Our brand sells radio-control parts to hobbyists who race off-road cars and fly large models. They need a steering or control-surface servo that is strong, quick and precise, and that drops into the mounting tray they already have. We want a standard-size digital coreless servo with a metal gear train, made for us under contract, 30,000 a year.

It sits in an open chassis, side on view, so it must look worth its price. It meets rain and mud spray but not immersion. Drivers jam their steering against kerbs, so a blocked horn must not burn it out. Owners should be able to change a stripped gear with a small screwdriver.

The retail price is about 60 US dollars, so it may cost us at most 20 ex works. The maker is a precision gear and moulding shop. It cuts no teeth finer than module 0.3 and cannot grind bores under 3 mm.

| Need | Target or limit |
|---|---|
| Stall torque at 6 V | 2.35 N·m |
| Speed at 6 V, unloaded | 0.15 s per 60° |
| Running load | 3.2 kg on a 25 mm horn (0.8 N·m) |
| Travel | 90° each way, 500 to 2500 µs pulse |
| Free play at the shaft | 1° at most |
| Supply | 4.8 to 6.0 V; plug takes 3 A steady, 5 A peak |
| Blocked horn | 10 s without damage |
| Mass with lead | 80 g at most |
| Tray opening (given) | 41 × 21 mm, with a notch for the lead 8 wide and 6 deep at one end |
| Depth below the tray's face | 28 mm at most |
| Height, base to shaft tip | 46 mm at most |
| Tray fixing (given) | four 4.5 mm isolator holes on 48.7 × 10 mm |
| Horn (given) | 25-tooth spline, 5.9 mm across, 4 mm long, M3 screw |
| Lead | 300 mm, universal three-way plug at 2.54 mm |

# The design

## From horn to motor

Stall puts 2.35 N·m / 25 mm = 94 N on the horn. The speed target is 60° / 0.15 s = 400°/s, or 67 rpm.

The tray leaves about 20 mm of width, so a 16 × 20 mm coreless motor fits with about 2 mm of case on each side, and less where the case is grooved or stepped. The chosen winding gives 2.9 mN·m/A and 1.3 Ω. With lead and bridge the circuit is 1.42 Ω, so stall draws 6 / 1.42 = 4.2 A, inside the plug's 5 A peak. That gives about 11.9 mN·m after the motor's own friction. Running free it turns at about 18,500 rpm, which calls for a reduction near 274:1.

With an estimated gear efficiency of 0.76, 11.9 mN·m × 274 × 0.76 = 2.48 N·m. Seal drag leaves about 2.45. The margin is only 4%.

## Choices that shape the layout

| Choice | Taken | Rejected, and why |
|---|---|---|
| Reduction | four spur stages, 10:53, 12:48, 12:48, 13:42 | Three stages: at module 0.3, an 18 mm inside width stops a wheel at 57 teeth. Two such stages on 10-tooth pinions and a 13:42 last stage reach only 105:1 |
| Second gear axis | over the motor pinion | Beside it: the 14.8 mm wheel can move sideways by only about 1.3 mm, and pin and pinion need 2.9 |
| Case | aluminium middle, moulded covers | All nylon holds the motor's heat in; all aluminium adds two milled pieces, against the 20-dollar aim |
| Loaded gears | case-hardened steel | Brass is too weak for the last two stages; titanium costs more in bar and cutting, and galls without a coating |
| Angle sensor | potentiometer under the shaft | A magnetic encoder has no track to wear, but costs more |

## Two gears over one motor

All axes lie on the case's centreline: output at x = +10, centre pin at −1, second pin at −10, motor at −10.45. The first and third gears share the centre pin.

The second pin would land on the motor pinion, so it stands in the roof of a small tower over that pinion. A window in the tower lets the first wheel reach the motor pinion. The second wheel is shaped like a hat and turns round the tower with 0.3 mm of clearance.

The output wheel is 17.3 mm across and clears the drafted cover by about 0.25 mm a side. It is about as large as the case allows.

## Tooth forces choose the metals

Stall torque divided by each wheel's pitch radius, with losses shared between the stages, gives the tooth forces. Bending stress is force / (face × module × ⅓).

| Mesh | Force, N | Face × module, mm | Stress, MPa |
|---|---|---|---|
| 1 | 7 | 1.0 × 0.3 | 70 |
| 2 | 29 | 1.5 × 0.3 | 193 |
| 3 | 108 | 2.0 × 0.3 | 540 |
| 4 | 280 | 4.3 × 0.4 | 488 |

Brass serves the first mesh. The second wheel is pre-hardened steel, and the rest are case-hardened.

Each compound gear is a pinion whose teeth are ground down to a seat and pressed through a toothed hole in its wheel. If the press fit slips, the teeth still drive.

On the centre pin the third gear's two tooth forces add up to 388 N. Treated as a simple beam between deck and cover, and with the teeth's radial thrust included, the 2 mm pin sees 149 N × 5.65 mm / 0.785 mm³ ≈ 1,070 MPa, so it is a hardened dowel. Its upper end pushes with 245 N. A brass bush spreads that to about 37 MPa on the nylon.

## The output shaft

The lower bearing, 6 × 13 × 3.5, sits inside the output gear, on a hollow boss of the deck, which saves height. Two 6 × 10 × 2.5 bearings lie one on the other in the cover, with their middle 9.6 mm above that of the lower one.

A blocked horn must do no damage. At stall the lower bearing can see 229 N from the teeth and 63 N from the horn. Together that is 292 N, or 305 N at the 2.45 N·m worked out. A 6 × 10 × 2.5, with a static rating of about 200 N, would be overloaded by half. The larger one is rated at about 440 N, which covers even the 401 N that gears without losses would give. At running torque it sees about 99 N.

With the horn's force reversed, the upper pair sees about 226 N at stall, too much for one. A wider ring would take room from the stop lugs, so a second one shares the load and adds 2.5 mm of height. The outer one presses harder on the nylon: at an estimated 60% it takes 136 N, 141 N at the 2.45 N·m worked out, or 187 N without gear losses.

The potentiometer's shaft rises through the boss into a socket in the gear. Six small ribs sink 0.04 mm into its acetal and take up the play.

A rib on the gear meets solid lugs in the cover at ±95°. At stall, 373 N on 5.4 mm² is 69 MPa. The stops don't withstand a full-speed run, so the controller must stay inside ±90°.

## Heat, water and looks

At 0.8 N·m the motor draws about 1.5 A and makes 1.5² × 1.3 = 2.9 W. It stands in a close bore of the aluminium middle, which carries this heat away. Six grooves along each side are cut after black anodising, so they show bright.

A 0.6 mm cord is squeezed 28% at each case joint. Rings seal the shaft and the screws, and a soft boot seals the lead.

## Board and wires

The board lies on a ledge beside the motor, and the potentiometer's legs are soldered into it. Two wires pass under the wall to the motor, and three cores leave through the boot. No wire crosses a moving joint. The controller cuts the current to 0.8 A after 2 s at stall.

## What each piece is made from

| Piece | Material | Process, and what it asks |
|---|---|---|
| Middle case | aluminium 6063-T6 | milled from both ends, window and grooves from the sides; pin seats reamed last |
| Gear cover, bottom cover | PA6-GF30 | moulded without slides, so the walls draft along the shaft and nothing undercuts the pull |
| Cable boot | TPE | moulded, with one slide for the lead's passage |
| Motor pinion, first wheel | brass C360 | turned, broached, hobbed |
| Second wheel | 42CrMo4, 30 HRC | turned, broached, hobbed; no hardening to distort the hat |
| Third wheel | 16MnCr5 | turned, broached, hobbed, hardened, ground |
| Three seated pinions | 16MnCr5 | turned, hobbed, hardened, seats ground; bores lapped, as they can't be ground here |
| Output gear | 16MnCr5 | metal-injection blank with its spline, which is too fine to be cut here, then tapped, hobbed, hardened, ground |
| Pin bushes | brass C360 | turned |
| Board; pad | FR4; foam | etched and populated; die-cut |

Motor, potentiometer, bearings, dowels, screws, terminal nuts, eyelets, seals and lead are bought.

## Closing it, and changing a gear

The first gear slides into the tower's window and the centre pin drops through it. The second pin, motor and potentiometer follow, then the second, output and third gears. The gear cover closes over them. Board, boot, the eyelets of the motor's wires and the bottom cover go in from below, and four 2 × 26 screws clamp all three sections.

The pins are a sliding fit in the deck, so with the cover off every gear comes out except the motor pinion, which is bonded to its shaft. The potentiometer's two flats also allow the output gear to go on half a turn out, so the leaflet in the box must show the gear's rib pointing to the lead's end at neutral. The pin seats and bushes are 2.01 ± 0.005 mm and the pins up to 2.008 mm, so the tightest pairs can bind by 0.003 mm and must be sorted out at assembly, as must a bearing too tight for its boss or the output shaft.

The bonded pinion can only be changed together with its motor. Wires soldered to the board would call for an iron, so each motor wire ends in an eyelet, and an M1.6 screw holds it to a nut soldered under the board. With both covers and the upper gears off, two more screws free the motor. The board must mark the red wire's nut (the mark isn't in the model yet), as swapped wires would drive the horn towards its stop.

## Check against the brief

| Target | Verdict |
|---|---|
| 2.35 N·m stall | to be tested: 2.45 worked out, resting on the estimated efficiency |
| 0.15 s per 60° | to be tested: 405°/s worked out, 0.148 s |
| 3.2 kg at 25 mm | to be tested for gear wear and heat: 0.785 N·m, bearing safety about 4.3 |
| ±90° | met: stops at ±95°, sensor covers 220°; the pulse range, set in the controller, is to be tested |
| Free play 1° | to be tested; estimate 0.5° |
| Supply and plug | to be tested: 1.5 A running and 4.2 A at stall are inside the limits, but a reversal at full speed asks (6 + 5.6) V / 1.42 Ω = 8 A, which the controller must cut off at 5 A |
| Blocked horn | heat to be tested: 2 s puts 4.2² × 1.3 × 2 = 46 J into a 2.5 g rotor, and 8 s at 0.8 A add 7 J, so the winding's peak temperature has to be worked out first; met at the output bearings under steady stall: 305 N on the lower one, rated at about 440 N, and 141 N on the harder pressed upper one, rated at about 200 N; the jolt when a kerb stops the horn at full speed is still to be calculated for teeth and bearings |
| 80 g | to be weighed: about 77 g at most, but the lead and the board's parts are estimates, and only 3 g are left |
| Tray opening | met with isolators fitted: body 40.3 × 20.2 mm; boot 7 wide, 5.0 long. The radii under the ears reach 41.8 mm, so the isolators must lift them about 0.1 mm off the tray's edge |
| Depth 28 mm | met: 24.2 |
| Height 46 mm | met: 44.2 |
| Fixing, horn, plug, lead | met, to the given sizes; draft takes 0.07 mm off the spline's diameter at its tip |
| Splash | to be tested |
| Gear change | met with a cross-head screwdriver, once the pins and bearings are paired to slide; the motor pinion comes with a new motor |
| 20 dollars | not costed: every piece has to be priced at 30,000 a year; moulded covers, steel gears, brass first stage and potentiometer serve it |

The weak spots are the thin torque margin, the stops at speed, the potentiometer's track, and the 0.42 mm of metal between the centre pin's seat and the motor bore. Before release the lugs must be made to withstand a full-speed run, since a failed track could let the controller drive into them, and the thin wall must be checked under the pin's 149 N. If the gears' efficiency proves below 0.73, the motor must be stronger.

design.py (build123d, millimetres) builds the pieces and their assembly, and ends with product, the parts list, where each made piece names the folder of its shop programs. Its other words: bodies: what moves as one, the first standing still; joins: how the copies of a body hold; joints: a tree, each at 0 in the pose drawn; couples: gears, screws, belts and cables; cables: drawn only; order: each copy with the way it comes from, and how far; show: about six seconds of the product at work; yearly: how many are made in a year; spec: the ratings, loads, sizes and flows of such a product; drives: what moves each axis; tools: tool points with their payload; tolerances: datums, sizes and fits that matter, by piece. Part 1 of 2:

FILE: design.py
"""Standard-size digital coreless servo: 2.35 N m and 0.15 s/60 deg at 6 V, four spur stages of 274:1."""
import math
from functools import cache

from build123d import *


# Case: three sections, each measured from its own lower face or seam
CASE_L, CASE_W, CORNER_R = 40.3, 20.2, 1.2
BOTTOM_H, MIDDLE_H, COVER_H = 6.4, 14.4, 13.7
DRAFT, CORE_DRAFT = 1, 0.5
WALL, FLOOR = 1.1, 1.2  # the covers' sides and flat ends
EDGE_BREAK, LEAD_IN = 0.15, 0.3
SCREW_X, SCREW_Y = 17.6, 7.5
SCREW_PLACES = [(i * SCREW_X, j * SCREW_Y) for i in (1, -1) for j in (1, -1)]

# Case joints: a lip of the middle case enters each cover, and a cord gasket lies round it
LIP_PLAY, LIP_R, LIP_H, PLATEAU_H = 0.05, 1.4, 1.0, 2.0
GASKET_CORD, REBATE_W, REBATE_H = 0.6, 0.7, 0.43  # 28% squeeze
LIP_L, LIP_W = CASE_L - 2 * (WALL + LIP_PLAY), CASE_W - 2 * (WALL + LIP_PLAY)

# Fasteners
SCREW_D, SCREW_L, SCREW_PITCH = 2, 26, 0.6  # thread-forming
HEAD_D, HEAD_H = 3.5, 1.3
SMALL_D, SMALL_L, SMALL_HEAD_D, SMALL_HEAD_H, SMALL_CLEAR_D = 1.6, 3, 3.2, 1.3, 1.8  # ISO 7045 M1.6x3, with a locking patch
SCREW_RING_CORD, SHAFT_RING_CORD = 0.5, 1

# Gear train, from the motor to the output: module, pinion teeth, wheel teeth, face width
STAGES = [(0.3, 10, 53, 1.0), (0.3, 12, 48, 1.5), (0.3, 12, 48, 2.0), (0.4, 13, 42, 4.3)]
SHIFT, PRESSURE_ANGLE = 0.35, 20  # pinions +, wheels
THINNING = [0.025, 0.015, 0.01, 0.008]  # backlash of each gear, by stage: least where the output feels it most
CENTRES = [m * (pinion + wheel) / 2 for m, pinion, wheel, _ in STAGES]
FACES = [stage[3] for stage in STAGES]
OUTPUT_X = 10
CENTRE_X = OUTPUT_X - CENTRES[3]
SECOND_X = CENTRE_X - CENTRES[2]
MOTOR_X = CENTRE_X - CENTRES[0]

# Gear levels over the deck; teeth, pins and thrust faces run in grease
GEAR_GAP, END_PLAY = 0.3, 0.05
FIRST_WHEEL_Z = GEAR_GAP
SECOND_WHEEL_Z = FIRST_WHEEL_Z + FACES[0] + GEAR_GAP
THIRD_PINION_Z = SECOND_WHEEL_Z + FACES[1] + GEAR_GAP
OUTPUT_WHEEL_Z = THIRD_PINION_Z + 2 * END_PLAY
LUG_Z = OUTPUT_WHEEL_Z + FACES[3] + GEAR_GAP
THIRD_WHEEL_Z = LUG_Z + 2 * END_PLAY
CEILING_Z = THIRD_WHEEL_Z + FACES[2] + GEAR_GAP
PINION_TOP_Z = CEILING_Z - 2 * END_PLAY
HAT_TOP_Z = THIRD_WHEEL_Z - GEAR_GAP
HAT_D, HAT_BORE, HAT_ROOF = 10, 8, 1
HAT_HUB_D, HAT_CROWN = 7, 2.8  # the hub grips the pinion over this length
TOWER_H = HAT_TOP_Z - HAT_CROWN - 2 * END_PLAY
SECOND_PINION_Z = TOWER_H + END_PLAY
HUB_Z = 1.7  # underside of the output gear and of its lower bearing

# Pinions of the compound gears: the teeth are ground down to a seat and pressed through the wheel
SEAT_D = {1: 3.9, 2: 3.9, 3: 5.5}  # by stage
KEY_D = {1: 3.3, 2: 3.3, 3: 4.7}  # across the keys in the wheel's hole
KEYWAY_W, KEYWAY_R = {1: 0.6, 2: 0.6, 3: 0.8}, 0.1  # 0.02 clear of each flank
PRESS = {1: 0.015, 2: 0.015, 3: 0.025}  # the fit alone holds the stall torque; the hardened third wheel takes more
SINK = 0.1  # the countersink starts outside the seat
PINION_L = {1: THIRD_PINION_Z - 2 * END_PLAY, 2: PINION_TOP_Z - SECOND_PINION_Z, 3: PINION_TOP_Z - THIRD_PINION_Z}
SEAT_L = {1: FIRST_WHEEL_Z + FACES[0] - END_PLAY, 2: HAT_TOP_Z - SECOND_PINION_Z, 3: PINION_TOP_Z - THIRD_WHEEL_Z}
MOTOR_PINION_L, BOND_GAP = 2.2, 0.01  # it slides onto the shaft's flat, with retaining compound

# Gear pins: they slide into deck and cover and are shut in there, so the gears come out once the cover is off
PIN_D, CENTRE_PIN_L, SECOND_PIN_L = 2, 20, 10  # ISO 8734 dowels
PIN_BORE = 2.02  # sized last: with the wheel pressed on, a lap eases the bore until the pin runs free
PIN_SEAT_D, PIN_DRILL_D = 2.01, 1.65  # reamed; the pin stands on the step
PIN_ROOM_D, PIN_ROOM_H = 2.4, 0.5  # over each bush
CENTRE_FLOAT, SECOND_FLOAT = 0.6, 0.3  # over each pin, for the tolerance of its length
BUSH_D, BUSH_BORE, BUSH_SEAT_D, BUSH_L = 3.6, 2.01, 3.56, 2.3  # the bush is knurled outside
PIN_ROOF_Z = CEILING_Z + BUSH_L + PIN_ROOM_H

# Output gear: the horn's standard face is the 25T servo spline, 5.9 across, with an M3 screw
BEARING_BORE, BEARING_D, BEARING_W = 6, 10, 2.5  # MR106, a pair in the gear cover
BALL_D, BALLS, RING_T = 1.2, 11, 0.6
UPPER_W = 2 * BEARING_W
LOWER_D, LOWER_W = 13, 3.5  # 686, in the output gear
LOWER_BALL_D, LOWER_BALLS, LOWER_RING_T = 2, 8, 1
INNER_SHOULDER_D, OUTER_SHOULDER_D, RELIEF_H = 6.8, 9, 0.3  # each touches one ring only
JOURNAL_D, SHAFT_END_PLAY = 5.99, 0.15  # the inner rings slide onto shaft and boss (g6), so no press goes through the balls
RECESS_D, POCKET_D = 12.99, 9.94  # the outer rings are pressed into the output gear and the gear cover
HUB_D, SHAFT_ROOT_R = 15, 0.3
SPLINE_D, SPLINE_ROOT_D, SPLINE_L, SPLINE_TEETH, SPLINE_LAND = 5.9, 5.3, 4, 25, 0.2
HORN_R, HORN_SCREW_D, HORN_THREAD_L, HORN_HOLE_L = 25, 3, 6, 7.2
SLOT_W, SLOT_L, SLOT_DEPTH = 2.2, 3.2, 2.4  # a double-D socket that drives the potentiometer
SLOT_RIB_R, SLOT_RIB_PITCH, SLOT_RIB_BITE = 0.4, 1.5, 0.04  # six ribs sink into the acetal shaft and leave no play
STOP_R, STOP_W = 7.7, 2.6
STOP_H = CEILING_Z - LUG_Z
TRAVEL, STOP_ANGLE = 90, 95  # each way from neutral

# Bottom cover
BEVEL, BLEND_R = 1.7, 0.3
INNER_BEVEL = 1.1
POCKET_R = 2.55
HEAD_SEAT_D, HEAD_SEAT_Z = 3.8, 2.3
RING_SEAT_D, RING_SEAT_H, SCREW_CLEAR_D = 2.8, 0.65, 2.2
CORNER_BLOCK_R, CORNER_BLOCK_Z, COLUMN_R = 3.5, 3.2, 2.1
DIMPLE_D, DIMPLE_DEPTH, PIP_D = 1.9, 0.35, 0.9  # the gate
POST_X, POST_D, POST_BORE = 10, 4.2, 2.2  # carries the board pad

# Middle case
GROOVES, GROOVE_W, GROOVE_PITCH, GROOVE_DEPTH = 6, 1.2, 2.05, 0.35
GROOVE_WRAP = 2.4  # how far a groove runs into the end face
DECK_Z = MIDDLE_H + PLATEAU_H
MOTOR_Z, POT_Z, LEDGE_Z = DECK_Z - 1.2, DECK_Z - 2.7, 3.8  # faces under the deck
MOTOR_BORE, THROUGH_D = 16.05, 2.1
CHAMBER_W, CHAMBER_END, CHAMBER_X, LEDGE_X = 16.3, 18.2, 0, -0.4
CHAMBER_R, CHAMBER_END_R = 4, 6.5
LEDGE_W = 0.8  # the board lies on it all round
TOWER_D, PINION_ROOM_D, PINION_ROOM_H = 7.4, 4.5, 2.4
WHEEL_ROOM = 8.35  # from the centre pin to the window's back and the boss's flat
BOSS_D, BOSS_BORE, BOSS_H = 7, 4, HUB_Z + LOWER_W - 2 * END_PLAY
CENTRE_SEAT_L, SECOND_SEAT_L = CENTRE_PIN_L + CENTRE_FLOAT - PIN_ROOF_Z, SECOND_PIN_L + SECOND_FLOAT - PIN_ROOF_Z + TOWER_H
LIP_GAP_W = 7.4  # for the boot

# Gear cover; the ears have the standard servo pattern, four 4.5 holes on 48.7 x 10
EAR_Z, EAR_T, EAR_SPAN, EAR_W, EAR_R = 3.4, 2.5, 53.8, 19.2, 1.8
EAR_HOLE_D, EAR_PITCH_X, EAR_PITCH_Y, EAR_SLOT_W = 4.5, 48.7, 10, 2.7
EAR_RIB_W, EAR_RIB_L, EAR_RIB_TIP, EAR_RIB_ROOT = 1.2, 6.3, 1.3, 2.2
SHOULDER_R, EAR_ROOT_R = 0.5, 0.8
INNER_R = 0.3
HOOD_H, HOOD_X, HOOD_W, HOOD_R, HOOD_DRAFT = 2.3, -14.8, 17.4, 0.8, 2
DOME_D, DOME_H = 18.6, 2.7
COLLAR_D, COLLAR_H, COLLAR_DRAFT = 13, 3, 2  # room for the second upper bearing
SHAFT_HOLE_D, SHAFT_RING_SEAT_D, SHAFT_RING_SEAT_H = 6.3, 7.6, 1.3
BEARING_BOSS_D, BUSH_BOSS_D, RIB_T = 12.2, 5.8, 1.0
PILOT_D, PILOT_L, WHEEL_CLEAR_D = 1.6, 10, 17.8
LUG_L, LUG_FROM = 4, 5  # the solid stops; the upper bearings pass between them
COVER_TOP = COVER_H + DOME_H + COLLAR_H

# Boot and lead
BOOT_Z = 5
FLANGE_W, FLANGE_H, FLANGE_T, FLANGE_R = 7, 4.6, 1.3, 0.6
NOSE_W, NOSE_H, NOSE_L, NOSE_R, NOSE_TAPER, NOSE_TIP_R = 5.9, 3.2, 3.7, 1.2, 7, 0.25
NECK_W, NECK_UNDER, KEEPER_T, KEEPER_UNDER = 5.8, 1.5, 1.1, 2.3
NECK_SQUEEZE = 0.2  # in height by the middle case, in width by the notch
GRIP_D, GRIP_SLIT, MOUTH_L = 1.2, 0.4, 0.6  # the passage squeezes each core, as seal and strain relief
CORE_D, MOTOR_WIRE_D = 1.4, 1.0
PLUG_L, PLUG_W, PLUG_T, PLUG_PITCH = 14, 7.8, 2.6, 2.54  # universal (JR) servo plug
CONTACT_L, CONTACT_W, PLUG_NOSE = 11, 1.7, 0.8

# Motor
MOTOR_D, CAN_L, CAN_WALL, CAN_FRONT, CAN_REAR = 16, 18, 2, 2.2, 0.8  # the steel wall returns the magnet's flux
CAP_D, CAP_L, MOTOR_NOSE_D, MOTOR_NOSE_H = 11, 2, 4.48, 0.8
MOTOR_SHAFT_D, MOTOR_SHAFT_L, MOTOR_FLAT, MOTOR_PCD = 1.5, 3.3, 0.2, 11
MAGNET_D, MAGNET_L, CUP_T, AIR_GAP = 9.5, 13, 0.7, 0.25
TAG_Y, TAG_X, TAG_W, TAG_T = 2.5, 7, 1.4, 0.3

# Potentiometer
POT_D, POT_H, POT_WALL, POT_BUSH_D, POT_BUSH_H, POT_SHAFT_D = 11, 4.4, 0.8, 3.97, 6, 3
POT_FLATS = 2
POT_EAR_R, POT_EAR_ANGLE, POT_EAR_T = 7.4, 135, 0.6
POT_LEG_D, POT_LEG_PITCH, POT_LEG_X, POT_LEG_Y = 0.6, 2, 0.9, 4.2
POT_EARS = [(POT_EAR_R * math.cos(math.radians(a)), POT_EAR_R * math.sin(math.radians(a))) for a in (POT_EAR_ANGLE, -POT_EAR_ANGLE)]
POT_LEGS = [(POT_LEG_X + k * POT_LEG_PITCH, POT_LEG_Y) for k in (-1, 0, 1)]

# Board and pad
BOARD_T, BOARD_PLAY = 1.0, 0.2
LEAD_HOLE_X, LEAD_HOLE_PITCH, MOTOR_HOLE_X, MOTOR_HOLE_Y = 13.7, 2.2, 4, 5.2
WIRE_HOLE_D, LEG_HOLE_D = 1.0, 0.9
LEAD_HOLES = [(LEAD_HOLE_X, k * LEAD_HOLE_PITCH) for k in (-1, 0, 1)]
MOTOR_HOLES = [(MOTOR_HOLE_X, k * MOTOR_HOLE_Y) for k in (-1, 1)]
LEG_HOLES = [(OUTPUT_X + x, y) for x, y in POT_LEGS]
BOARD_Z = BOTTOM_H + LEDGE_Z - BOARD_T
PAD_D, PAD_T, PAD_SQUEEZE = 4.4, 2, 0.6
POST_TOP = BOARD_Z - PAD_T + PAD_SQUEEZE

# Screw terminals under the board, so that the motor comes out without a soldering iron
TERMINAL_D, TERMINAL_H = 3.5, 1.8
EYELET_D, EYELET_T, EYELET_L, EYELET_W = 3.4, 0.3, 3.2, 1.4
EYELET_WIRE = 2.6  # from the screw to the wire
EYELET_Z = BOARD_Z - TERMINAL_H - EYELET_T

STAND = (Align.CENTER, Align.CENTER, Align.MIN)
HANG = (Align.CENTER, Align.CENTER, Align.MAX)


def lean(height, angle):
    return height * math.tan(math.radians(angle))


def polar(radius, angle):
    return radius * math.cos(angle), radius * math.sin(angle)


def level(z):
    return Plane.XY.offset(z)


def half_section(*points):
    """A closed (radius, z) outline, to be revolved about z."""
    with BuildSketch(Plane.XZ) as section:
        with BuildLine():
            Polyline(*points, close=True)
        make_face()
    return section.sketch


def lip_outline(grow=0):
    with BuildSketch() as outline:
        RectangleRounded(LIP_L + 2 * grow, LIP_W + 2 * grow, LIP_R + grow)
    return outline.sketch


def chamber_outline(start, inset=0):
    """The room for potentiometer and board, rounded at the lead's end to pass the case screws."""
    with BuildSketch() as outline:
        with Locations(((start + CHAMBER_END) / 2, 0)):
            Rectangle(CHAMBER_END - start - 2 * inset, CHAMBER_W - 2 * inset)
        fillet(outline.vertices().group_by(Axis.X)[0], CHAMBER_R - inset)
        fillet(outline.vertices().group_by(Axis.X)[-1], CHAMBER_END_R - inset)
    return outline.sketch


def corner_outline(radius):
    """Four corner fills, each rounded about its case screw and running out past the case."""
    size = 4 * POCKET_R
    with BuildSketch() as outline:
        with GridLocations(2 * (SCREW_X - radius) + size, 2 * (SCREW_Y - radius) + size, 2, 2):
            RectangleRounded(size, size, radius)
    return outline.sketch


# ---------------------------------------------------------------- teeth

def pinion_of(stage):
    return STAGES[stage][0], STAGES[stage][1], SHIFT, THINNING[stage]


def wheel_of(stage):
    return STAGES[stage][0], STAGES[stage][2], -SHIFT, THINNING[stage]


def tip_d(module, teeth, shift, *_):
    return module * (teeth + 2 + 2 * shift)


def half_tooth(module, teeth, shift, thinning, radius):
    """Half the angle that an involute tooth fills at this radius."""
    pressure = math.radians(PRESSURE_ANGLE)
    there = math.acos(min(1, module * teeth / 2 * math.cos(pressure) / radius))
    thickness = module * (math.pi / 2 + 2 * shift * math.tan(pressure)) - thinning
    return thickness / (module * teeth) + math.tan(pressure) - pressure - math.tan(there) + there


def gear_outline(module, teeth, shift, thinning):
    """Involute teeth, the first on +x."""
    tip, root = tip_d(module, teeth, shift) / 2, module * (teeth / 2 - 1.25 + shift)
    start = max(root, module * teeth / 2 * math.cos(math.radians(PRESSURE_ANGLE)))
    flank = [(r, half_tooth(module, teeth, shift, thinning, r)) for r in (start + (tip - start) * k / 4 for k in range(5))]
    pitch, foot = 2 * math.pi / teeth, flank[0][1]
    with BuildLine() as tooth:
        rising = Spline([polar(r, -a) for r, a in flank])
        falling = Spline([polar(r, a) for r, a in reversed(flank)])
        ThreePointArc(rising @ 1, (tip, 0), falling @ 0)
        ThreePointArc(polar(root, foot), polar(root, pitch / 2), polar(root, pitch - foot))
        if start > root:
            Line(polar(root, -foot), rising @ 0)
            Line(falling @ 1, polar(root, foot))
    with BuildSketch() as outline:
        make_face([edge.rotate(Axis.Z, 360 * k / teeth) for k in range(teeth) for edge in tooth.edges()])
    return outline.sketch


@cache
def toothed_hole_outline(stage):
    """The hole in a wheel: its keyways grip the tips of the pinion's seat, and its keys stand between the teeth."""
    with BuildSketch() as outline:
        with PolarLocations(SEAT_D[stage] / 2, STAGES[stage][1]):
            Rectangle(SEAT_D[stage] - KEY_D[stage] + KEYWAY_W[stage] / 2, KEYWAY_W[stage])
        Circle((SEAT_D[stage] - PRESS[stage]) / 2, mode=Mode.INTERSECT)
        fillet([corner for corner in outline.vertices() if Vector(corner).length > KEY_D[stage] / 2 and abs(corner.Y) > 0.01], KEYWAY_R)
        Circle(KEY_D[stage] / 2)
    return outline.sketch


def countersink(stage):
    """The lead-in of a toothed hole; its mouth lies on z = 0."""
    mouth = SEAT_D[stage] / 2 + SINK
    with BuildPart() as sink:
        Cone(mouth, 0, mouth, align=STAND)
    return sink.part


# ---------------------------------------------------------------- case

@cache
def bottom_cover_body():
    """The bottom cover's outside: drafted walls, a bevel, and a pocket at each corner."""
    side = 2 * lean(BOTTOM_H - BEVEL, DRAFT)
    with BuildPart() as body:
        with BuildSketch(level(BOTTOM_H)):
            RectangleRounded(CASE_L, CASE_W, CORNER_R)
        extrude(amount=BEVEL - BOTTOM_H, taper=DRAFT)
        with BuildSketch(level(BEVEL)):
            Rectangle(CASE_L - side, CASE_W - side)
        with BuildSketch():
            Rectangle(CASE_L - side - 2 * BEVEL, CASE_W - side - 2 * BEVEL)
        loft(ruled=True)
        extrude(level(BEVEL) * corner_outline(POCKET_R), amount=-BEVEL, taper=-3 * DRAFT, mode=Mode.SUBTRACT)
        fillet(body.edges().group_by(Axis.Z)[0], BLEND_R)
    return body.part


@cache
def make_bottom_cover():
    with BuildPart() as room:
        extrude(level(BOTTOM_H) * lip_outline(LIP_PLAY), amount=FLOOR - BOTTOM_H, taper=CORE_DRAFT)
        chamfer(room.edges().group_by(Axis.Z)[0], INNER_BEVEL)
        extrude(level(CORNER_BLOCK_Z) * corner_outline(CORNER_BLOCK_R), amount=FLOOR - CORNER_BLOCK_Z, taper=-DRAFT, mode=Mode.SUBTRACT)
        extrude(level(FLOOR) * corner_outline(COLUMN_R), amount=BOTTOM_H - LIP_H - FLOOR, taper=DRAFT, mode=Mode.SUBTRACT)
    with BuildPart() as cover:
        add(bottom_cover_body())
        add(room.part, mode=Mode.SUBTRACT)
        extrude(level(BOTTOM_H) * lip_outline(LIP_PLAY + REBATE_W), amount=-REBATE_H, mode=Mode.SUBTRACT)
        # Screw seats: head, sealing ring, shank
        with Locations(*SCREW_PLACES):
            Cylinder(HEAD_SEAT_D / 2, HEAD_SEAT_Z, align=STAND, mode=Mode.SUBTRACT)
            Cylinder(RING_SEAT_D / 2, HEAD_SEAT_Z + RING_SEAT_H, align=STAND, mode=Mode.SUBTRACT)
            Cylinder(SCREW_CLEAR_D / 2, BOTTOM_H, align=STAND, mode=Mode.SUBTRACT)
        # Notch for the boot's neck
        with BuildSketch(Plane((CASE_L / 2, 0, BOOT_Z - NECK_UNDER))):
            Rectangle(4 * WALL, NECK_W)
        extrude(amount=BOTTOM_H, taper=-CORE_DRAFT, mode=Mode.SUBTRACT)
        # Post under the board pad
        with BuildSketch(Plane((POST_X, 0, POST_TOP))):
            Circle(POST_D / 2)
        extrude(amount=FLOOR - POST_TOP, taper=-CORE_DRAFT)
        with BuildSketch(Plane((POST_X, 0, FLOOR))):
            Circle(POST_BORE / 2)
        extrude(amount=POST_TOP, taper=-CORE_DRAFT, mode=Mode.SUBTRACT)
        # Gate dimple, with the gate's pip in it
        revolve(half_section((PIP_D / 2, 0), (DIMPLE_D / 2, 0), (DIMPLE_D / 2 - 0.15, DIMPLE_DEPTH), (PIP_D / 2 + 0.05, DIMPLE_DEPTH)), Axis.Z, mode=Mode.SUBTRACT)
    return cover.part


GROOVE_LEVELS = [MIDDLE_H / 2 + (k - (GROOVES - 1) / 2) * GROOVE_PITCH - GROOVE_W / 2 for k in range(GROOVES)]
GROOVE_END_Y = CASE_W / 2 - GROOVE_WRAP


def groove_outline():
    """What a groove takes from both long sides: it follows the corners and slopes out on the end faces."""
    x, y = CASE_L / 2, CASE_W / 2
    with BuildSketch() as floor:
        Polygon((x, GROOVE_END_Y), (x - GROOVE_DEPTH, y - GROOVE_DEPTH), (GROOVE_DEPTH - x, y - GROOVE_DEPTH), (-x, GROOVE_END_Y),
                (-x, -GROOVE_END_Y), (GROOVE_DEPTH - x, GROOVE_DEPTH - y), (x - GROOVE_DEPTH, GROOVE_DEPTH - y), (x, -GROOVE_END_Y), align=None)
        fillet([corner for corner in floor.vertices() if abs(corner.Y) > GROOVE_END_Y + GROOVE_DEPTH], CORNER_R)
    with BuildSketch() as outline:
        with Locations((0, y), (0, -y)):
            Rectangle(CASE_L + 2, 2 * GROOVE_WRAP)
        add(floor.sketch, mode=Mode.SUBTRACT)
    return outline.sketch


@cache
def make_middle_case():
    with BuildPart() as case:
        with BuildSketch():
            RectangleRounded(CASE_L, CASE_W, CORNER_R)
        extrude(amount=MIDDLE_H)
        chamfer(case.edges().filter_by(Axis.Z, reverse=True), EDGE_BREAK)
        for z in GROOVE_LEVELS:
            extrude(level(z) * groove_outline(), amount=GROOVE_W, mode=Mode.SUBTRACT)
        # Lips that locate the covers
        extrude(lip_outline(), amount=-LIP_H)
        extrude(level(MIDDLE_H) * lip_outline(), amount=PLATEAU_H)
        chamfer(case.edges().group_by(Axis.Z)[0] + case.edges().group_by(Axis.Z)[-1], EDGE_BREAK)
        # Tower over the motor pinion, and the boss for the lower bearing
        with Locations((SECOND_X, 0, DECK_Z)):
            Cylinder(TOWER_D / 2, TOWER_H, align=STAND)
        with Locations((OUTPUT_X, 0, DECK_Z)):
            Cylinder(BOSS_D / 2, HUB_Z, align=STAND)
            Cylinder(JOURNAL_D / 2, BOSS_H, align=STAND)
        chamfer(case.faces().filter_by(Axis.Z).group_by(Axis.Z)[-1].edges(), LEAD_IN)  # the boss is the highest
        with Locations((CENTRE_X, 0, DECK_Z)):  # the first wheel slides in from the side
            Box(2 * WHEEL_ROOM, LIP_W, HUB_Z, align=STAND, mode=Mode.SUBTRACT)
        # Motor bore and the room for its pinion
        with Locations((MOTOR_X, 0, -LIP_H)):
            Cylinder(MOTOR_BORE / 2, LIP_H + MOTOR_Z, align=STAND, mode=Mode.SUBTRACT)
            Cylinder(PINION_ROOM_D / 2, LIP_H + DECK_Z + PINION_ROOM_H, align=STAND, mode=Mode.SUBTRACT)
            Cone(MOTOR_BORE / 2 + EDGE_BREAK, MOTOR_BORE / 2, EDGE_BREAK, align=STAND, mode=Mode.SUBTRACT)
        # Chamber, with a ledge for the board, and the gap for the boot
        extrude(level(-LIP_H) * chamber_outline(CHAMBER_X, LEDGE_W), amount=LIP_H + POT_Z, mode=Mode.SUBTRACT)
        extrude(level(-LIP_H) * chamber_outline(LEDGE_X), amount=LIP_H + LEDGE_Z, mode=Mode.SUBTRACT)
        with Locations((CHAMBER_END, 0, 0)):
            Box(2 * (CASE_L / 2 - CHAMBER_END), LIP_GAP_W, LIP_H, align=HANG, mode=Mode.SUBTRACT)
        # Holes
        with Locations(level(DECK_Z)):
            with Locations(*SCREW_PLACES):
                Cylinder(THROUGH_D / 2, DECK_Z + LIP_H, align=HANG, mode=Mode.SUBTRACT)
            with Locations((MOTOR_X, MOTOR_PCD / 2), (MOTOR_X, -MOTOR_PCD / 2)):
                Cylinder(SMALL_CLEAR_D / 2, DECK_Z - MOTOR_Z, align=HANG, mode=Mode.SUBTRACT)
            with Locations(*[(OUTPUT_X + x, y) for x, y in POT_EARS]):  # M1.6
                Cylinder(SMALL_D / 2, DECK_Z - POT_Z, align=HANG, mode=Mode.SUBTRACT)
            with Locations((CENTRE_X, 0)):
                Cylinder(PIN_SEAT_D / 2, CENTRE_SEAT_L, align=HANG, mode=Mode.SUBTRACT)
                Cylinder(PIN_DRILL_D / 2, CENTRE_SEAT_L + 0.6, align=HANG, mode=Mode.SUBTRACT)
            with Locations((SECOND_X, 0, TOWER_H)):
                Cylinder(PIN_SEAT_D / 2, SECOND_SEAT_L, align=HANG, mode=Mode.SUBTRACT)
                Cylinder(PIN_DRILL_D / 2, TOWER_H, align=HANG, mode=Mode.SUBTRACT)
            with Locations((OUTPUT_X, 0)):
                Cylinder(BOSS_BORE / 2, 2 * BOSS_H + 1, mode=Mode.SUBTRACT)  # right through the boss
    return case.part


def hood_outline(inset=0):
    """The raised deck over the gear pins, and the round dome over the output bearing."""
    with BuildSketch() as deck:
        with Locations(((HOOD_X + inset + OUTPUT_X) / 2, 0)):
            RectangleRounded(OUTPUT_X - HOOD_X - inset, HOOD_W - 2 * inset, HOOD_R)
    with BuildSketch() as dome:
        with Locations((OUTPUT_X, 0)):
            Circle(DOME_D / 2 - inset)
    return deck.sketch, dome.sketch


def ear_plate():
    """Both ears, blended into a core that lies just inside the cover's drafted wall."""
    inset, reach = lean(EAR_T + 2 * EAR_ROOT_R, DRAFT), 2 * EAR_ROOT_R
    with BuildPart() as outline:
        with BuildSketch(level(EAR_Z)) as plan:
            RectangleRounded(EAR_SPAN, EAR_W, EAR_R)
        extrude(amount=EAR_T + reach, taper=DRAFT)
        extrude(plan.sketch, amount=-reach, taper=DRAFT)
    with BuildPart() as plate:
        with Locations((0, 0, EAR_Z)):
            Box(2 * EAR_SPAN, 2 * EAR_W, EAR_T, align=STAND)
        with BuildSketch(level(EAR_Z + EAR_T / 2)):
            RectangleRounded(CASE_L - 2 * inset, CASE_W - 2 * inset, CORNER_R - inset)
        extrude(amount=EAR_T, both=True)
        fillet([edge for face in plate.faces().filter_by(Axis.Z) for root in face.inner_wires() for edge in root.edges()], EAR_ROOT_R)
        add(outline.part, mode=Mode.INTERSECT)
    return plate.part


@cache
def make_gear_cover():
    ceiling, hood_ceiling = PLATEAU_H + CEILING_Z, COVER_H + HOOD_H - FLOOR
    lug_z, ears = PLATEAU_H + LUG_Z, ear_plate()
    with BuildSketch() as lugs:
        with Locations(Location((OUTPUT_X, 0), STOP_ANGLE)):
            with Locations((LUG_FROM, STOP_W / 2)):
                Rectangle(CASE_W / 2, LUG_L, align=Align.MIN)
        mirror(about=Plane.XZ)
        with Locations((CENTRE_X, 0)):
            Circle(tip_d(*wheel_of(2)) / 2 + GEAR_GAP, mode=Mode.SUBTRACT)
    with BuildSketch() as columns:
        add(corner_outline(COLUMN_R))
        with Locations((OUTPUT_X, 0)):
            Circle(WHEEL_CLEAR_D / 2, mode=Mode.SUBTRACT)
    with BuildPart() as room:
        extrude(lip_outline(LIP_PLAY), amount=ceiling, taper=CORE_DRAFT)
        fillet(room.edges().group_by(Axis.Z)[-1], INNER_R)
        for outline in hood_outline(FLOOR):
            extrude(level(ceiling) * outline, amount=hood_ceiling - ceiling, taper=HOOD_DRAFT)
        extrude(level(ceiling) * columns.sketch, amount=PLATEAU_H - ceiling, taper=CORE_DRAFT, mode=Mode.SUBTRACT)
        # Bosses for the bearing and the pin bushes, tied by a rib
        for x, d in ((OUTPUT_X, BEARING_BOSS_D), (CENTRE_X, BUSH_BOSS_D), (SECOND_X, BUSH_BOSS_D)):
            with BuildSketch(Plane((x, 0, ceiling))):
                Circle(d / 2)
            extrude(amount=hood_ceiling - ceiling, taper=-DRAFT, mode=Mode.SUBTRACT)
        with BuildSketch(Plane((0, 0, ceiling + GEAR_GAP))):
            Rectangle(2 * OUTPUT_X, RIB_T)
        extrude(amount=HOOD_H, taper=-DRAFT, mode=Mode.SUBTRACT)
        # Lugs that meet the output gear's stop face to face
        extrude(level(lug_z) * lugs.sketch, amount=hood_ceiling - lug_z, dir=(0, 0, 1), taper=-CORE_DRAFT, mode=Mode.SUBTRACT)
    with BuildPart() as cover:
        # The mould parts at the ears' underside
        with BuildSketch(level(EAR_Z)) as waist:
            RectangleRounded(CASE_L, CASE_W, CORNER_R)
        extrude(amount=COVER_H - EAR_Z, taper=DRAFT)
        fillet(cover.edges().group_by(Axis.Z)[-1], SHOULDER_R)
        extrude(waist.sketch, amount=-EAR_Z, taper=CORE_DRAFT)
        # Ears with slotted holes, and a rib on each
        add(ears)
        with BuildSketch(level(EAR_Z)):
            with GridLocations(EAR_PITCH_X, EAR_PITCH_Y, 2, 2):
                Circle(EAR_HOLE_D / 2)
        extrude(amount=EAR_T, taper=-DRAFT, mode=Mode.SUBTRACT)
        with BuildSketch(level(EAR_Z)):
            with GridLocations(EAR_SPAN, EAR_PITCH_Y, 2, 2):
                Rectangle(EAR_SPAN - EAR_PITCH_X, EAR_SLOT_W)
        extrude(amount=EAR_T, taper=-DRAFT, mode=Mode.SUBTRACT)
        root, tip, top = CASE_L / 2 - WALL / 2, CASE_L / 2 + EAR_RIB_L, EAR_Z + EAR_T
        with BuildSketch(Plane.XZ):
            Polygon((root, top), (tip, top), (tip - 0.2, top + EAR_RIB_TIP), (root, top + EAR_RIB_ROOT), align=None)
            mirror(about=Plane.YZ)
        extrude(amount=EAR_RIB_W / 2, both=True)
        # Raised deck, dome and collar
        for outline, height in zip(hood_outline(), (HOOD_H, DOME_H)):
            with BuildPart() as hood:
                extrude(level(COVER_H) * outline, amount=height, taper=HOOD_DRAFT)
                fillet(hood.edges().group_by(Axis.Z)[-1], BLEND_R)
        with BuildPart() as collar:
            with BuildSketch(Plane((OUTPUT_X, 0, COVER_H + DOME_H))):
                Circle(COLLAR_D / 2)
            extrude(amount=COLLAR_H, taper=COLLAR_DRAFT)
            fillet(collar.edges().group_by(Axis.Z)[-1], BLEND_R)
        add(room.part, mode=Mode.SUBTRACT)
        extrude(lip_outline(LIP_PLAY + REBATE_W), amount=REBATE_H, mode=Mode.SUBTRACT)
        # Seats for the bearing, the shaft ring and the bushes
        with Locations((OUTPUT_X, 0, ceiling)):
            Cone(POCKET_D / 2 + LEAD_IN, POCKET_D / 2, LEAD_IN, align=STAND, mode=Mode.SUBTRACT)
            Cylinder(POCKET_D / 2, UPPER_W, align=STAND, mode=Mode.SUBTRACT)
            Cylinder(OUTER_SHOULDER_D / 2, UPPER_W + EDGE_BREAK, align=STAND, mode=Mode.SUBTRACT)
            Cylinder(SHAFT_RING_SEAT_D / 2, UPPER_W + EDGE_BREAK + SHAFT_RING_SEAT_H, align=STAND, mode=Mode.SUBTRACT)
            Cylinder(SHAFT_HOLE_D / 2, COVER_TOP - ceiling, align=STAND, mode=Mode.SUBTRACT)
        with Locations((CENTRE_X, 0, ceiling), (SECOND_X, 0, ceiling)):
            Cone(BUSH_SEAT_D / 2 + LEAD_IN, BUSH_SEAT_D / 2, LEAD_IN, align=STAND, mode=Mode.SUBTRACT)
            Cylinder(BUSH_SEAT_D / 2, BUSH_L, align=STAND, mode=Mode.SUBTRACT)
            Cylinder(PIN_ROOM_D / 2, BUSH_L + PIN_ROOM_H, align=STAND, mode=Mode.SUBTRACT)
        # Pilot holes for the case screws
        with BuildSketch(level(PLATEAU_H)):
            with Locations(*SCREW_PLACES):
                Circle(PILOT_D / 2)
        extrude(amount=PILOT_L, taper=CORE_DRAFT, mode=Mode.SUBTRACT)
        with Locations(*[(x, y, PLATEAU_H) for x, y in SCREW_PLACES]):
            Cone(SCREW_CLEAR_D / 2, PILOT_D / 2 - 0.1, SCREW_PITCH, align=STAND, mode=Mode.SUBTRACT)
    return cover.part


@cache
def make_case_gasket():
    with BuildPart() as gasket:
        with BuildSketch(Plane.YZ):
            with Locations((LIP_W / 2 + GASKET_CORD / 2, 0)):
                Circle(GASKET_CORD / 2)
        sweep(path=lip_outline(GASKET_CORD / 2).wire())
    return gasket.part


def boot_passage(beyond=0):
    """Three tight holes joined by a slit, and a mouth of the lead's full size."""
    mouth = Plane.YZ.offset(FLANGE_T + NOSE_L - MOUTH_L)
    with BuildPart() as passage:
        with BuildSketch(mouth):
            Rectangle(2 * CORE_D, GRIP_SLIT)
            with GridLocations(CORE_D, 0, 3, 1):
                Circle(GRIP_D / 2)
        extrude(amount=-mouth.origin.X - WALL - KEEPER_T)
        with BuildSketch(mouth):
            SlotOverall(3 * CORE_D, CORE_D)
        extrude(amount=MOUTH_L + beyond)
    return passage.part


@cache
def make_cable_boot():
    """Origin: on the lead's middle, in the case's end face."""
    top = BOTTOM_H - BOOT_Z
    with BuildPart() as boot:
        with BuildSketch(Plane.YZ):
            RectangleRounded(FLANGE_W, FLANGE_H, FLANGE_R)
        extrude(amount=FLANGE_T)
        fillet(boot.edges().group_by(Axis.X)[-1], BLEND_R)
        with BuildSketch(Plane.YZ.offset(FLANGE_T)):
            RectangleRounded(NOSE_W, NOSE_H, NOSE_R)
        extrude(amount=NOSE_L, taper=NOSE_TAPER)
        fillet(boot.edges().group_by(Axis.X)[-1], NOSE_TIP_R)
        # The neck fills the notch; the gasket runs across it, and the keeper stands behind the wall
        with Locations((-WALL / 2, 0, -NECK_UNDER)):
            Box(WALL, NECK_W + NECK_SQUEEZE, NECK_UNDER + top + NECK_SQUEEZE, align=STAND)
        with Locations((-WALL - KEEPER_T / 2, 0, -KEEPER_UNDER)):
            Box(KEEPER_T, FLANGE_W, KEEPER_UNDER + top, align=STAND)
        with Locations((-WALL + REBATE_W / 2, 0, top - REBATE_H)):
            Box(REBATE_W, FLANGE_W, REBATE_H + NECK_SQUEEZE, align=STAND, mode=Mode.SUBTRACT)
        add(boot_passage(), mode=Mode.SUBTRACT)
    return boot.part


@cache
def make_pin_bush():
    with BuildPart() as bush:
        Cylinder(BUSH_D / 2, BUSH_L, align=STAND)
        Hole(BUSH_BORE / 2)
        chamfer(bush.edges().group_by(Axis.Z)[-1].sort_by(SortBy.RADIUS)[-1], EDGE_BREAK)
        chamfer(bush.edges().group_by(Axis.Z)[0].sort_by(SortBy.RADIUS)[0], EDGE_BREAK)
    return bush.part


# ---------------------------------------------------------------- gears

def motor_shaft_outline(grow=0):
    """The end of the motor's shaft, its flat toward +x."""
    with BuildSketch() as outline:
        Circle(MOTOR_SHAFT_D / 2 + grow)
        with Locations((MOTOR_SHAFT_D - MOTOR_FLAT + grow, 0)):
            Rectangle(MOTOR_SHAFT_D, 2 * MOTOR_SHAFT_D, mode=Mode.SUBTRACT)
    return outline.sketch


@cache
def make_motor_pinion():
    with BuildPart() as pinion:
        extrude(gear_outline(*pinion_of(0)), amount=MOTOR_PINION_L)
        extrude(motor_shaft_outline(BOND_GAP), amount=MOTOR_PINION_L, mode=Mode.SUBTRACT)
    return pinion.part


def seated_pinion(stage):
    """A pinion of a compound gear, its seat on z = 0."""
    seat, tip, bore, length = SEAT_D[stage] / 2, tip_d(*pinion_of(stage)) / 2, PIN_BORE / 2, PINION_L[stage]
    with BuildPart() as pinion:
        extrude(gear_outline(*pinion_of(stage)), amount=length)
        revolve(half_section((seat - EDGE_BREAK, 0), (seat, LEAD_IN), (seat, SEAT_L[stage]), (tip + 1, SEAT_L[stage]), (tip + 1, 0)), Axis.Z, mode=Mode.SUBTRACT)
        revolve(half_section((0, 0), (bore + EDGE_BREAK, 0), (bore, EDGE_BREAK), (bore, length - EDGE_BREAK), (bore + EDGE_BREAK, length), (0, length)), Axis.Z, mode=Mode.SUBTRACT)
    return pinion.part


@cache
def make_first_pinion():
    return seated_pinion(1)


@cache
def make_second_pinion():
    return seated_pinion(2)


@cache
def make_third_pinion():
    return seated_pinion(3)


def flat_wheel(stage):
    """A wheel that sits on the pinion of the next stage, which enters at z = 0."""
    sink = countersink(stage + 1)
    with BuildPart() as wheel:
        extrude(gear_outline(*wheel_of(stage)), amount=FACES[stage])
        extrude(toothed_hole_outline(stage + 1), amount=FACES[stage], mode=Mode.SUBTRACT)
        add(sink, mode=Mode.SUBTRACT)
    return wheel.part


@cache
def make_first_wheel():
    return flat_wheel(0)


HAT_H = HAT_TOP_Z - SECOND_WHEEL_Z
HAT_SHOULDER = HAT_H - HAT_CROWN + HAT_ROOF


@cache
def make_second_wheel():
    """Shaped like a hat, to cover the tower; the pinion enters from above."""
    sink = countersink(2)
    with BuildPart() as wheel:
        extrude(gear_outline(*wheel_of(1)), amount=FACES[1])
        for diameter, height in ((HAT_D, HAT_SHOULDER), (HAT_HUB_D, HAT_H)):
            Cylinder(diameter / 2, height, align=STAND)
            chamfer(wheel.edges().group_by(Axis.Z)[-1], LEAD_IN)
        Cylinder(HAT_BORE / 2, HAT_H - HAT_CROWN, align=STAND, mode=Mode.SUBTRACT)
        extrude(toothed_hole_outline(2), amount=HAT_H, mode=Mode.SUBTRACT)
        with Locations(Location((0, 0, HAT_H), (180, 0, 0))):
            add(sink, mode=Mode.SUBTRACT)
    return wheel.part


@cache
def make_third_wheel():
    return flat_wheel(2)


# Heights on the output gear, from its underside
TEETH_FROM = OUTPUT_WHEEL_Z - HUB_Z
TEETH_TO = TEETH_FROM + FACES[3]
JOURNAL_FROM = CEILING_Z - HUB_Z - SHAFT_END_PLAY
SPLINE_FROM = COVER_TOP - PLATEAU_H - HUB_Z
OUTPUT_L = SPLINE_FROM + SPLINE_L


def spline_outline(shrink=0):
    tip, root = SPLINE_D / 2 - shrink, SPLINE_ROOT_D / 2 - shrink
    tooth = ((root, (SPLINE_LAND - 1) / 2), (tip, -SPLINE_LAND / 2), (tip, SPLINE_LAND / 2), (root, (1 - SPLINE_LAND) / 2))  # radius, share of the pitch
    with BuildSketch() as outline:
        Polygon(*[polar(r, 2 * math.pi * (k + share) / SPLINE_TEETH) for k in range(SPLINE_TEETH) for r, share in tooth], align=None)
    return outline.sketch


@cache
def output_spline():
    """The serration is formed in the mould, so it has a little draft."""
    tip = SPLINE_D / 2
    with BuildPart() as spline:
        loft([level(SPLINE_FROM) * spline_outline(), level(OUTPUT_L) * spline_outline(lean(SPLINE_L, CORE_DRAFT))], ruled=True)
        revolve(half_section((tip - LEAD_IN, OUTPUT_L), (tip, OUTPUT_L), (tip, OUTPUT_L - LEAD_IN)), Axis.Z, mode=Mode.SUBTRACT)
    return spline.part


@cache
def output_stop():
    """A rib on the wheel's top, toward +x."""
    side, top = STOP_W / 2, TEETH_TO + STOP_H
    with BuildPart() as stop:
        with BuildSketch(Plane.YZ) as section:
            Polygon((0, TEETH_TO - 1), (STOP_W, TEETH_TO - 1), (STOP_W, TEETH_TO), (side, TEETH_TO), (side - lean(STOP_H, CORE_DRAFT), top), (0, top), align=None)
            fillet(section.vertices().sort_by_distance((side, TEETH_TO, 0))[0], SHAFT_ROOT_R)
            mirror(about=Plane.YZ)
        extrude(amount=STOP_R)
        revolve(half_section((0, TEETH_TO - 1), (STOP_R, TEETH_TO - 1), (STOP_R, TEETH_TO), (STOP_R - lean(STOP_H, CORE_DRAFT), top), (0, top)), Axis.Z, mode=Mode.INTERSECT)
    return stop.part


@cache
def output_slot():
    """The room for the potentiometer's shaft: two ribs turn each flat, and one centres each round side."""
    back = 2 * (SLOT_RIB_R - SLOT_RIB_BITE)
    with BuildPart() as slot:
        with BuildSketch(level(LOWER_W + RELIEF_H)):
            Circle(SLOT_L / 2)
            Rectangle(2 * SLOT_L, SLOT_W, mode=Mode.INTERSECT)
            with GridLocations(SLOT_RIB_PITCH, POT_FLATS + back, 2, 2):
                Circle(SLOT_RIB_R, mode=Mode.SUBTRACT)
            with GridLocations(POT_SHAFT_D + back, 0, 2, 1):
                Circle(SLOT_RIB_R, mode=Mode.SUBTRACT)
        extrude(amount=SLOT_DEPTH)
    return slot.part


@cache
def make_output_gear():
    journal = JOURNAL_D / 2
    with BuildPart() as gear:
        revolve(half_section((0, 0), (HUB_D / 2, 0), (HUB_D / 2, TEETH_TO), (INNER_SHOULDER_D / 2, TEETH_TO), (INNER_SHOULDER_D / 2, JOURNAL_FROM),
                             (journal, JOURNAL_FROM), (journal, SPLINE_FROM), (0, SPLINE_FROM)), Axis.Z)
        fillet(gear.edges().filter_by(GeomType.CIRCLE).filter_by_position(Axis.Z, TEETH_TO - 0.01, TEETH_TO + 0.01).sort_by(SortBy.RADIUS)[0], SHAFT_ROOT_R)
        extrude(level(TEETH_FROM) * gear_outline(*wheel_of(3)), amount=FACES[3])
        add(output_spline())
        add(output_stop())
        # Recess for the lower bearing, and the socket that turns the potentiometer
        Cone(RECESS_D / 2 + LEAD_IN, RECESS_D / 2, LEAD_IN, align=STAND, mode=Mode.SUBTRACT)
        Cylinder(RECESS_D / 2, LOWER_W, align=STAND, mode=Mode.SUBTRACT)
        Cylinder(OUTER_SHOULDER_D / 2, LOWER_W + RELIEF_H, align=STAND, mode=Mode.SUBTRACT)
        add(output_slot(), mode=Mode.SUBTRACT)
        with Locations((0, 0, OUTPUT_L)):  # M3, for the horn screw
            Cylinder(HORN_SCREW_D / 2, HORN_THREAD_L, align=HANG, mode=Mode.SUBTRACT)
            Cylinder(HORN_SCREW_D / 2 - 0.25, HORN_HOLE_L, align=HANG, mode=Mode.SUBTRACT)
    return gear.part


# ---------------------------------------------------------------- electrics

@cache
def make_control_board():
    with BuildPart() as board:
        with BuildSketch():
            add(chamber_outline(LEDGE_X, BOARD_PLAY))
            with Locations(*LEAD_HOLES):
                Circle(WIRE_HOLE_D / 2, mode=Mode.SUBTRACT)
            with Locations(*MOTOR_HOLES):  # the terminal screws end in these
                Circle(SMALL_CLEAR_D / 2, mode=Mode.SUBTRACT)
            with Locations(*LEG_HOLES):
                Circle(LEG_HOLE_D / 2, mode=Mode.SUBTRACT)
        extrude(amount=BOARD_T)
    return board.part


@cache
def make_board_pad():
    with BuildPart() as pad:
        Cylinder(PAD_D / 2, PAD_T, align=STAND)
    return pad.part


@cache
def make_terminal_nut():
    """The face soldered to the board lies on z = 0."""
    with BuildPart() as nut:
        Cylinder(TERMINAL_D / 2, TERMINAL_H, align=HANG)
        Cylinder(SMALL_D / 2, TERMINAL_H, align=HANG, mode=Mode.SUBTRACT)  # M1.6
    return nut.part


@cache
def make_wire_eyelet():
    """The face under the nut lies on z = 0; the wire is soldered to the tail, toward +x."""
    with BuildPart() as eyelet:
        with BuildSketch():
            Circle(EYELET_D / 2)
            with Locations((EYELET_L / 2, 0)):
                Rectangle(EYELET_L, EYELET_W)
            Circle(SMALL_CLEAR_D / 2, mode=Mode.SUBTRACT)
        extrude(amount=-EYELET_T)
    return eyelet.part


CUP_R = MAGNET_D / 2 + AIR_GAP
MAGNET_END = -CAN_FRONT - MAGNET_L
TAG_Z = -CAN_L - CAP_L / 2


@cache
def make_motor_stator():
    """Shell, inner magnet on its bearing tube, and brush cap; the front face lies on z = 0."""
    shell, bore, cap = MOTOR_D / 2, MOTOR_SHAFT_D / 2 + 0.02, CAP_D / 2
    with BuildPart() as stator:
        revolve(half_section((bore, MOTOR_NOSE_H), (MOTOR_NOSE_D / 2, MOTOR_NOSE_H), (MOTOR_NOSE_D / 2, 0), (shell - 0.3, 0), (shell, -0.3), (shell, -CAN_L),
                             (cap, -CAN_L), (cap, -CAN_L - CAP_L), (0, -CAN_L - CAP_L), (0, 0.6 - CAN_L - CAP_L), (cap - 2, 0.6 - CAN_L - CAP_L),
                             (cap - 2, CAN_REAR - CAN_L), (shell - CAN_WALL, CAN_REAR - CAN_L), (shell - CAN_WALL, -CAN_FRONT), (2, -CAN_FRONT),
                             (2, -CAN_FRONT - 1), (MAGNET_D / 2, -CAN_FRONT - 1), (MAGNET_D / 2, MAGNET_END), (bore, MAGNET_END)), Axis.Z)
        with Locations((0, MOTOR_PCD / 2), (0, -MOTOR_PCD / 2)):  # M1.6
            Cylinder(SMALL_D / 2, CAN_FRONT + 0.5, align=HANG, mode=Mode.SUBTRACT)
        with Locations((TAG_X - 1.5, TAG_Y, TAG_Z), (TAG_X - 1.5, -TAG_Y, TAG_Z)):  # solder tags
            Box(3, TAG_W, TAG_T)
    return stator.part


@cache
def make_motor_rotor():
    """Shaft, commutator and the self-supporting cup winding."""
    shaft, disc, end = MOTOR_SHAFT_D / 2, MAGNET_END - 0.4, 0.7 - CAN_L - CAP_L
    with BuildPart() as rotor:
        revolve(half_section((0, MOTOR_SHAFT_L), (shaft - EDGE_BREAK, MOTOR_SHAFT_L), (shaft, MOTOR_SHAFT_L - EDGE_BREAK), (shaft, disc), (CUP_R, disc),
                             (CUP_R, -CAN_FRONT - 0.6), (CUP_R + CUP_T, -CAN_FRONT - 0.6), (CUP_R + CUP_T, disc - 1), (1.4, disc - 1), (1.4, end + 0.5),
                             (shaft, end + 0.5), (shaft, end), (0, end)), Axis.Z)
        with Locations((MOTOR_SHAFT_D - MOTOR_FLAT, 0, MOTOR_SHAFT_L)):  # the pinion stops on the end of this flat
            Box(MOTOR_SHAFT_D, MOTOR_SHAFT_D, MOTOR_PINION_L, align=HANG, mode=Mode.SUBTRACT)
    return rotor.part


@cache
def make_potentiometer_body():
    """The face that bears on the deck lies on z = 0."""
    with BuildPart() as body:
        Cylinder(POT_D / 2, POT_H, align=HANG)
        Cylinder(POT_BUSH_D / 2, POT_BUSH_H, align=STAND)
        chamfer(body.edges().group_by(Axis.Z)[-1], 2 * EDGE_BREAK)
        with BuildSketch():
            for ear in POT_EARS:
                SlotCenterPoint((ear[0] / 2, ear[1] / 2), ear, SMALL_HEAD_D + 0.2)
            with Locations(*POT_EARS):
                Circle(SMALL_CLEAR_D / 2, mode=Mode.SUBTRACT)
        extrude(amount=-POT_EAR_T)
        with Locations((0, 0, -POT_WALL)):
            Cylinder(POT_D / 2 - POT_WALL, POT_H - 2 * POT_WALL, align=HANG, mode=Mode.SUBTRACT)
            Cylinder(POT_SHAFT_D / 2 + 0.02, POT_WALL + POT_BUSH_H, align=STAND, mode=Mode.SUBTRACT)
        with Locations(*[(x, y, -POT_H) for x, y in POT_LEGS]):
            Cylinder(POT_LEG_D / 2, POT_Z - POT_H - LEDGE_Z + BOARD_T + 0.8, align=HANG)
        chamfer(body.edges().group_by(Axis.Z)[0], EDGE_BREAK)
    return body.part


@cache
def make_potentiometer_shaft():
    slot_from = DECK_Z - POT_Z + HUB_Z + LOWER_W + RELIEF_H
    with BuildPart() as shaft:
        with Locations((0, 0, -POT_WALL - END_PLAY)):  # wiper carrier
            Cylinder(POT_D / 2 - POT_WALL - 0.5, POT_H - 2 * (POT_WALL + END_PLAY), align=HANG)
            Cylinder(POT_SHAFT_D / 2, POT_WALL + slot_from + SLOT_DEPTH - 0.2, align=STAND)
        with Locations((0, POT_FLATS, slot_from - RELIEF_H), (0, -POT_FLATS, slot_from - RELIEF_H)):  # two flats
            Box(POT_SHAFT_D, POT_FLATS, 2 * SLOT_DEPTH, align=STAND, mode=Mode.SUBTRACT)
        chamfer(shaft.edges().group_by(Axis.Z)[-1], LEAD_IN)
    return shaft.part


@cache
def make_plug_housing():
    """The lead enters at z = 0."""
    with BuildPart() as plug:
        Box(PLUG_W, PLUG_T, PLUG_L, align=STAND)
        chamfer(plug.edges().filter_by(Axis.Z).group_by(Axis.Y)[0], 0.5)  # keys the plug in the receiver
        with GridLocations(PLUG_PITCH, 0, 3, 1):
            Box(CONTACT_W, CONTACT_W, PLUG_L - PLUG_NOSE, align=STAND, mode=Mode.SUBTRACT)
            Box(1, 1, PLUG_L, align=STAND, mode=Mode.SUBTRACT)
            with Locations((0, PLUG_T / 2, PLUG_L * 0.65)):  # latch windows
                Box(1.4, 1, 3, mode=Mode.SUBTRACT)
    return plug.part


@cache
def make_plug_contact():
    with BuildPart() as contact:
        Box(CONTACT_W, CONTACT_W, CONTACT_L, align=HANG)
        Box(0.64, 0.64, CONTACT_L / 2, align=HANG, mode=Mode.SUBTRACT)
        with Locations((0, 0, -CONTACT_L)):  # crimp barrel
            Cylinder(CORE_D / 2, 3, align=STAND, mode=Mode.SUBTRACT)
    return contact.part

# ---------------------------------------------------------------- standard parts

# Radius of the balls' circle, width of the bearing, diameter of a ball
UPPER_RACE = ((BEARING_BORE + BEARING_D) / 4, BEARING_W, BALL_D)
LOWER_RACE = ((BEARING_BORE + LOWER_D) / 4, LOWER_W, LOWER_BALL_D)


def bearing_ring(inner, outer, race, width, ball):
    with BuildPart() as ring:
        with BuildSketch(Plane.XZ) as section:
            with Locations(((inner + outer) / 4, width / 2)):
                Rectangle((outer - inner) / 2, width)
            chamfer(section.vertices(), 0.1)
            with Locations((race, width / 2)):
                Circle(ball / 2 + 0.01, mode=Mode.SUBTRACT)
        revolve(axis=Axis.Z)
    return ring.part


def caged_balls(count, race, width, ball):
    with BuildPart() as balls:
        with Locations((0, 0, width / 2)):
            Torus(race, ball / 6)  # cage
            with PolarLocations(race, count):
                Sphere(ball / 2)
    return balls.part


@cache
def make_bearing_inner_ring():
    return bearing_ring(BEARING_BORE, BEARING_BORE + 2 * RING_T, *UPPER_RACE)


@cache
def make_bearing_outer_ring():
    return bearing_ring(BEARING_D - 2 * RING_T, BEARING_D, *UPPER_RACE)


@cache
def make_bearing_balls():
    return caged_balls(BALLS, *UPPER_RACE)


@cache
def make_lower_bearing_inner_ring():
    return bearing_ring(BEARING_BORE, BEARING_BORE + 2 * LOWER_RING_T, *LOWER_RACE)


@cache
def make_lower_bearing_outer_ring():
    return bearing_ring(LOWER_D - 2 * LOWER_RING_T, LOWER_D, *LOWER_RACE)


@cache
def make_lower_bearing_balls():
    return caged_balls(LOWER_BALLS, *LOWER_RACE)


def pan_head_screw(d, length, head_d, head_h, point):
    with BuildPart() as screw:
        Cylinder(head_d / 2, head_h, align=STAND)
        fillet(screw.edges().group_by(Axis.Z)[-1], head_h * 0.55)
        Cylinder(d / 2, length, align=HANG)
        chamfer(screw.edges().group_by(Axis.Z)[0], point)
        for turn in (0, 90):  # cross recess
            with BuildSketch(Plane.XZ.rotated((0, 0, turn))):
                Polygon((-head_d * 0.31, head_h), (-d * 0.15, head_h * 0.1), (d * 0.15, head_h * 0.1), (head_d * 0.31, head_h), align=None)
            extrude(amount=d * 0.13, both=True, mode=Mode.SUBTRACT)
        with Locations((0, 0, head_h)):
            Cone(d * 0.1, d * 0.35, head_h * 0.8, align=HANG, mode=Mode.SUBTRACT)
    return screw.part


@cache
def make_case_screw():
    return pan_head_screw(SCREW_D, SCREW_L, HEAD_D, HEAD_H, 0.4)


@cache
def make_small_screw():
    return pan_head_screw(SMALL_D, SMALL_L, SMALL_HEAD_D, SMALL_HEAD_H, 0.2)


def dowel(d, length):
    with BuildPart() as pin:
        Cylinder(d / 2, length, align=STAND)
        chamfer(pin.edges().filter_by(GeomType.CIRCLE), 0.2)
    return pin.part


def make_centre_pin():
    return dowel(PIN_D, CENTRE_PIN_L)


def make_second_pin():
    return dowel(PIN_D, SECOND_PIN_L)


def o_ring(bore, cord):
    with BuildPart() as ring:
        Torus((bore + cord) / 2, cord / 2)
    return ring.part


@cache
def make_screw_ring():
    return o_ring(SCREW_D, SCREW_RING_CORD)


def make_shaft_ring():
    return o_ring(BEARING_BORE, SHAFT_RING_CORD)


# ---------------------------------------------------------------- assembly

POSE = Location((0, 0, CASE_W / 2), (-90, 0, 0))
SEAM, DECK = BOTTOM_H + MIDDLE_H, BOTTOM_H + DECK_Z


def at(x, y, z, turn=0, over=False):
    """A place in the case, measured from the middle of its base."""
    return POSE * Location((x, y, z), (0, 0, turn)) * Location((0, 0, 0), (180 * over, 0, 0))


def point(x, y, z):
    return list(at(x, y, z).position)


def mesh(stage, wheel_turn, toward_wheel):
    """The pinion's angle at which its teeth stand in the gaps of its wheel."""
    _, pinion, wheel, _ = STAGES[stage]
    return (toward_wheel + 180 / pinion - (wheel_turn - toward_wheel - 180) * wheel / pinion) % (360 / pinion)


THIRD_TURN = mesh(3, 0, 0)
SECOND_TURN = mesh(2, THIRD_TURN, 0)
FIRST_TURN = mesh(1, SECOND_TURN, 180)
MOTOR_TURN = mesh(0, FIRST_TURN, 0)

COIL_X, COIL_Y, COIL_R, COIL_PITCH, COIL_QUARTERS = 68, 14, 18, 2.4, 10
DROOP = [((29, 4.9, 8.9), (1, 0, -0.38), 20), ((34.4, 5.5, 7), (1, 0, -0.3), 35), ((40.5, 4.9, 4.5), (1, -0.28, -0.38), 30), ((50, 0.5, 2.2), (1, -0.45, -0.05), 0)]  # place, heading, twist
PLUG_AT = Location((COIL_X - 4, COIL_Y - 1, PLUG_W / 2), (0, 90, 0))


def lead_core(side):
    """One core of the lead, from its hole in the board to its contact; side 1 is the uppermost."""
    way = [(point(LEAD_HOLE_X, -side * LEAD_HOLE_PITCH, BOARD_Z), (0, -1, 0))]
    way += [(point(CASE_L / 2 + x, -side * CORE_D, BOOT_Z), (1, 0, 0)) for x in (-WALL - KEEPER_T, FLANGE_T + NOSE_L)]
    for place, heading, twist in DROOP:
        across = Plane(place, x_dir=Vector(heading).cross(Vector(0, 1, 0)), z_dir=heading).x_dir.rotate(Axis((0, 0, 0), heading), -twist)
        way.append((Vector(place) + across * side * CORE_D, heading))
    for quarter in range(COIL_QUARTERS + 1):
        x, y = polar(1, (quarter - 1) * math.pi / 2)
        radius = COIL_R - COIL_PITCH * quarter / 4
        way.append(((COIL_X + radius * x, COIL_Y + radius * y, (1.5 + side) * CORE_D), (-y, x, 0)))
    way.append(((COIL_X - 10, COIL_Y + 5, 3 + side * CORE_D), (0, -1, 0)))
    way += [((PLUG_AT * Pos(-side * PLUG_PITCH, 0, z)).position, (1, 0, 0)) for z in (0, PLUG_L - PLUG_NOSE - CONTACT_L + 2)]
    return [["case", list(place), list(heading)] for place, heading in way]
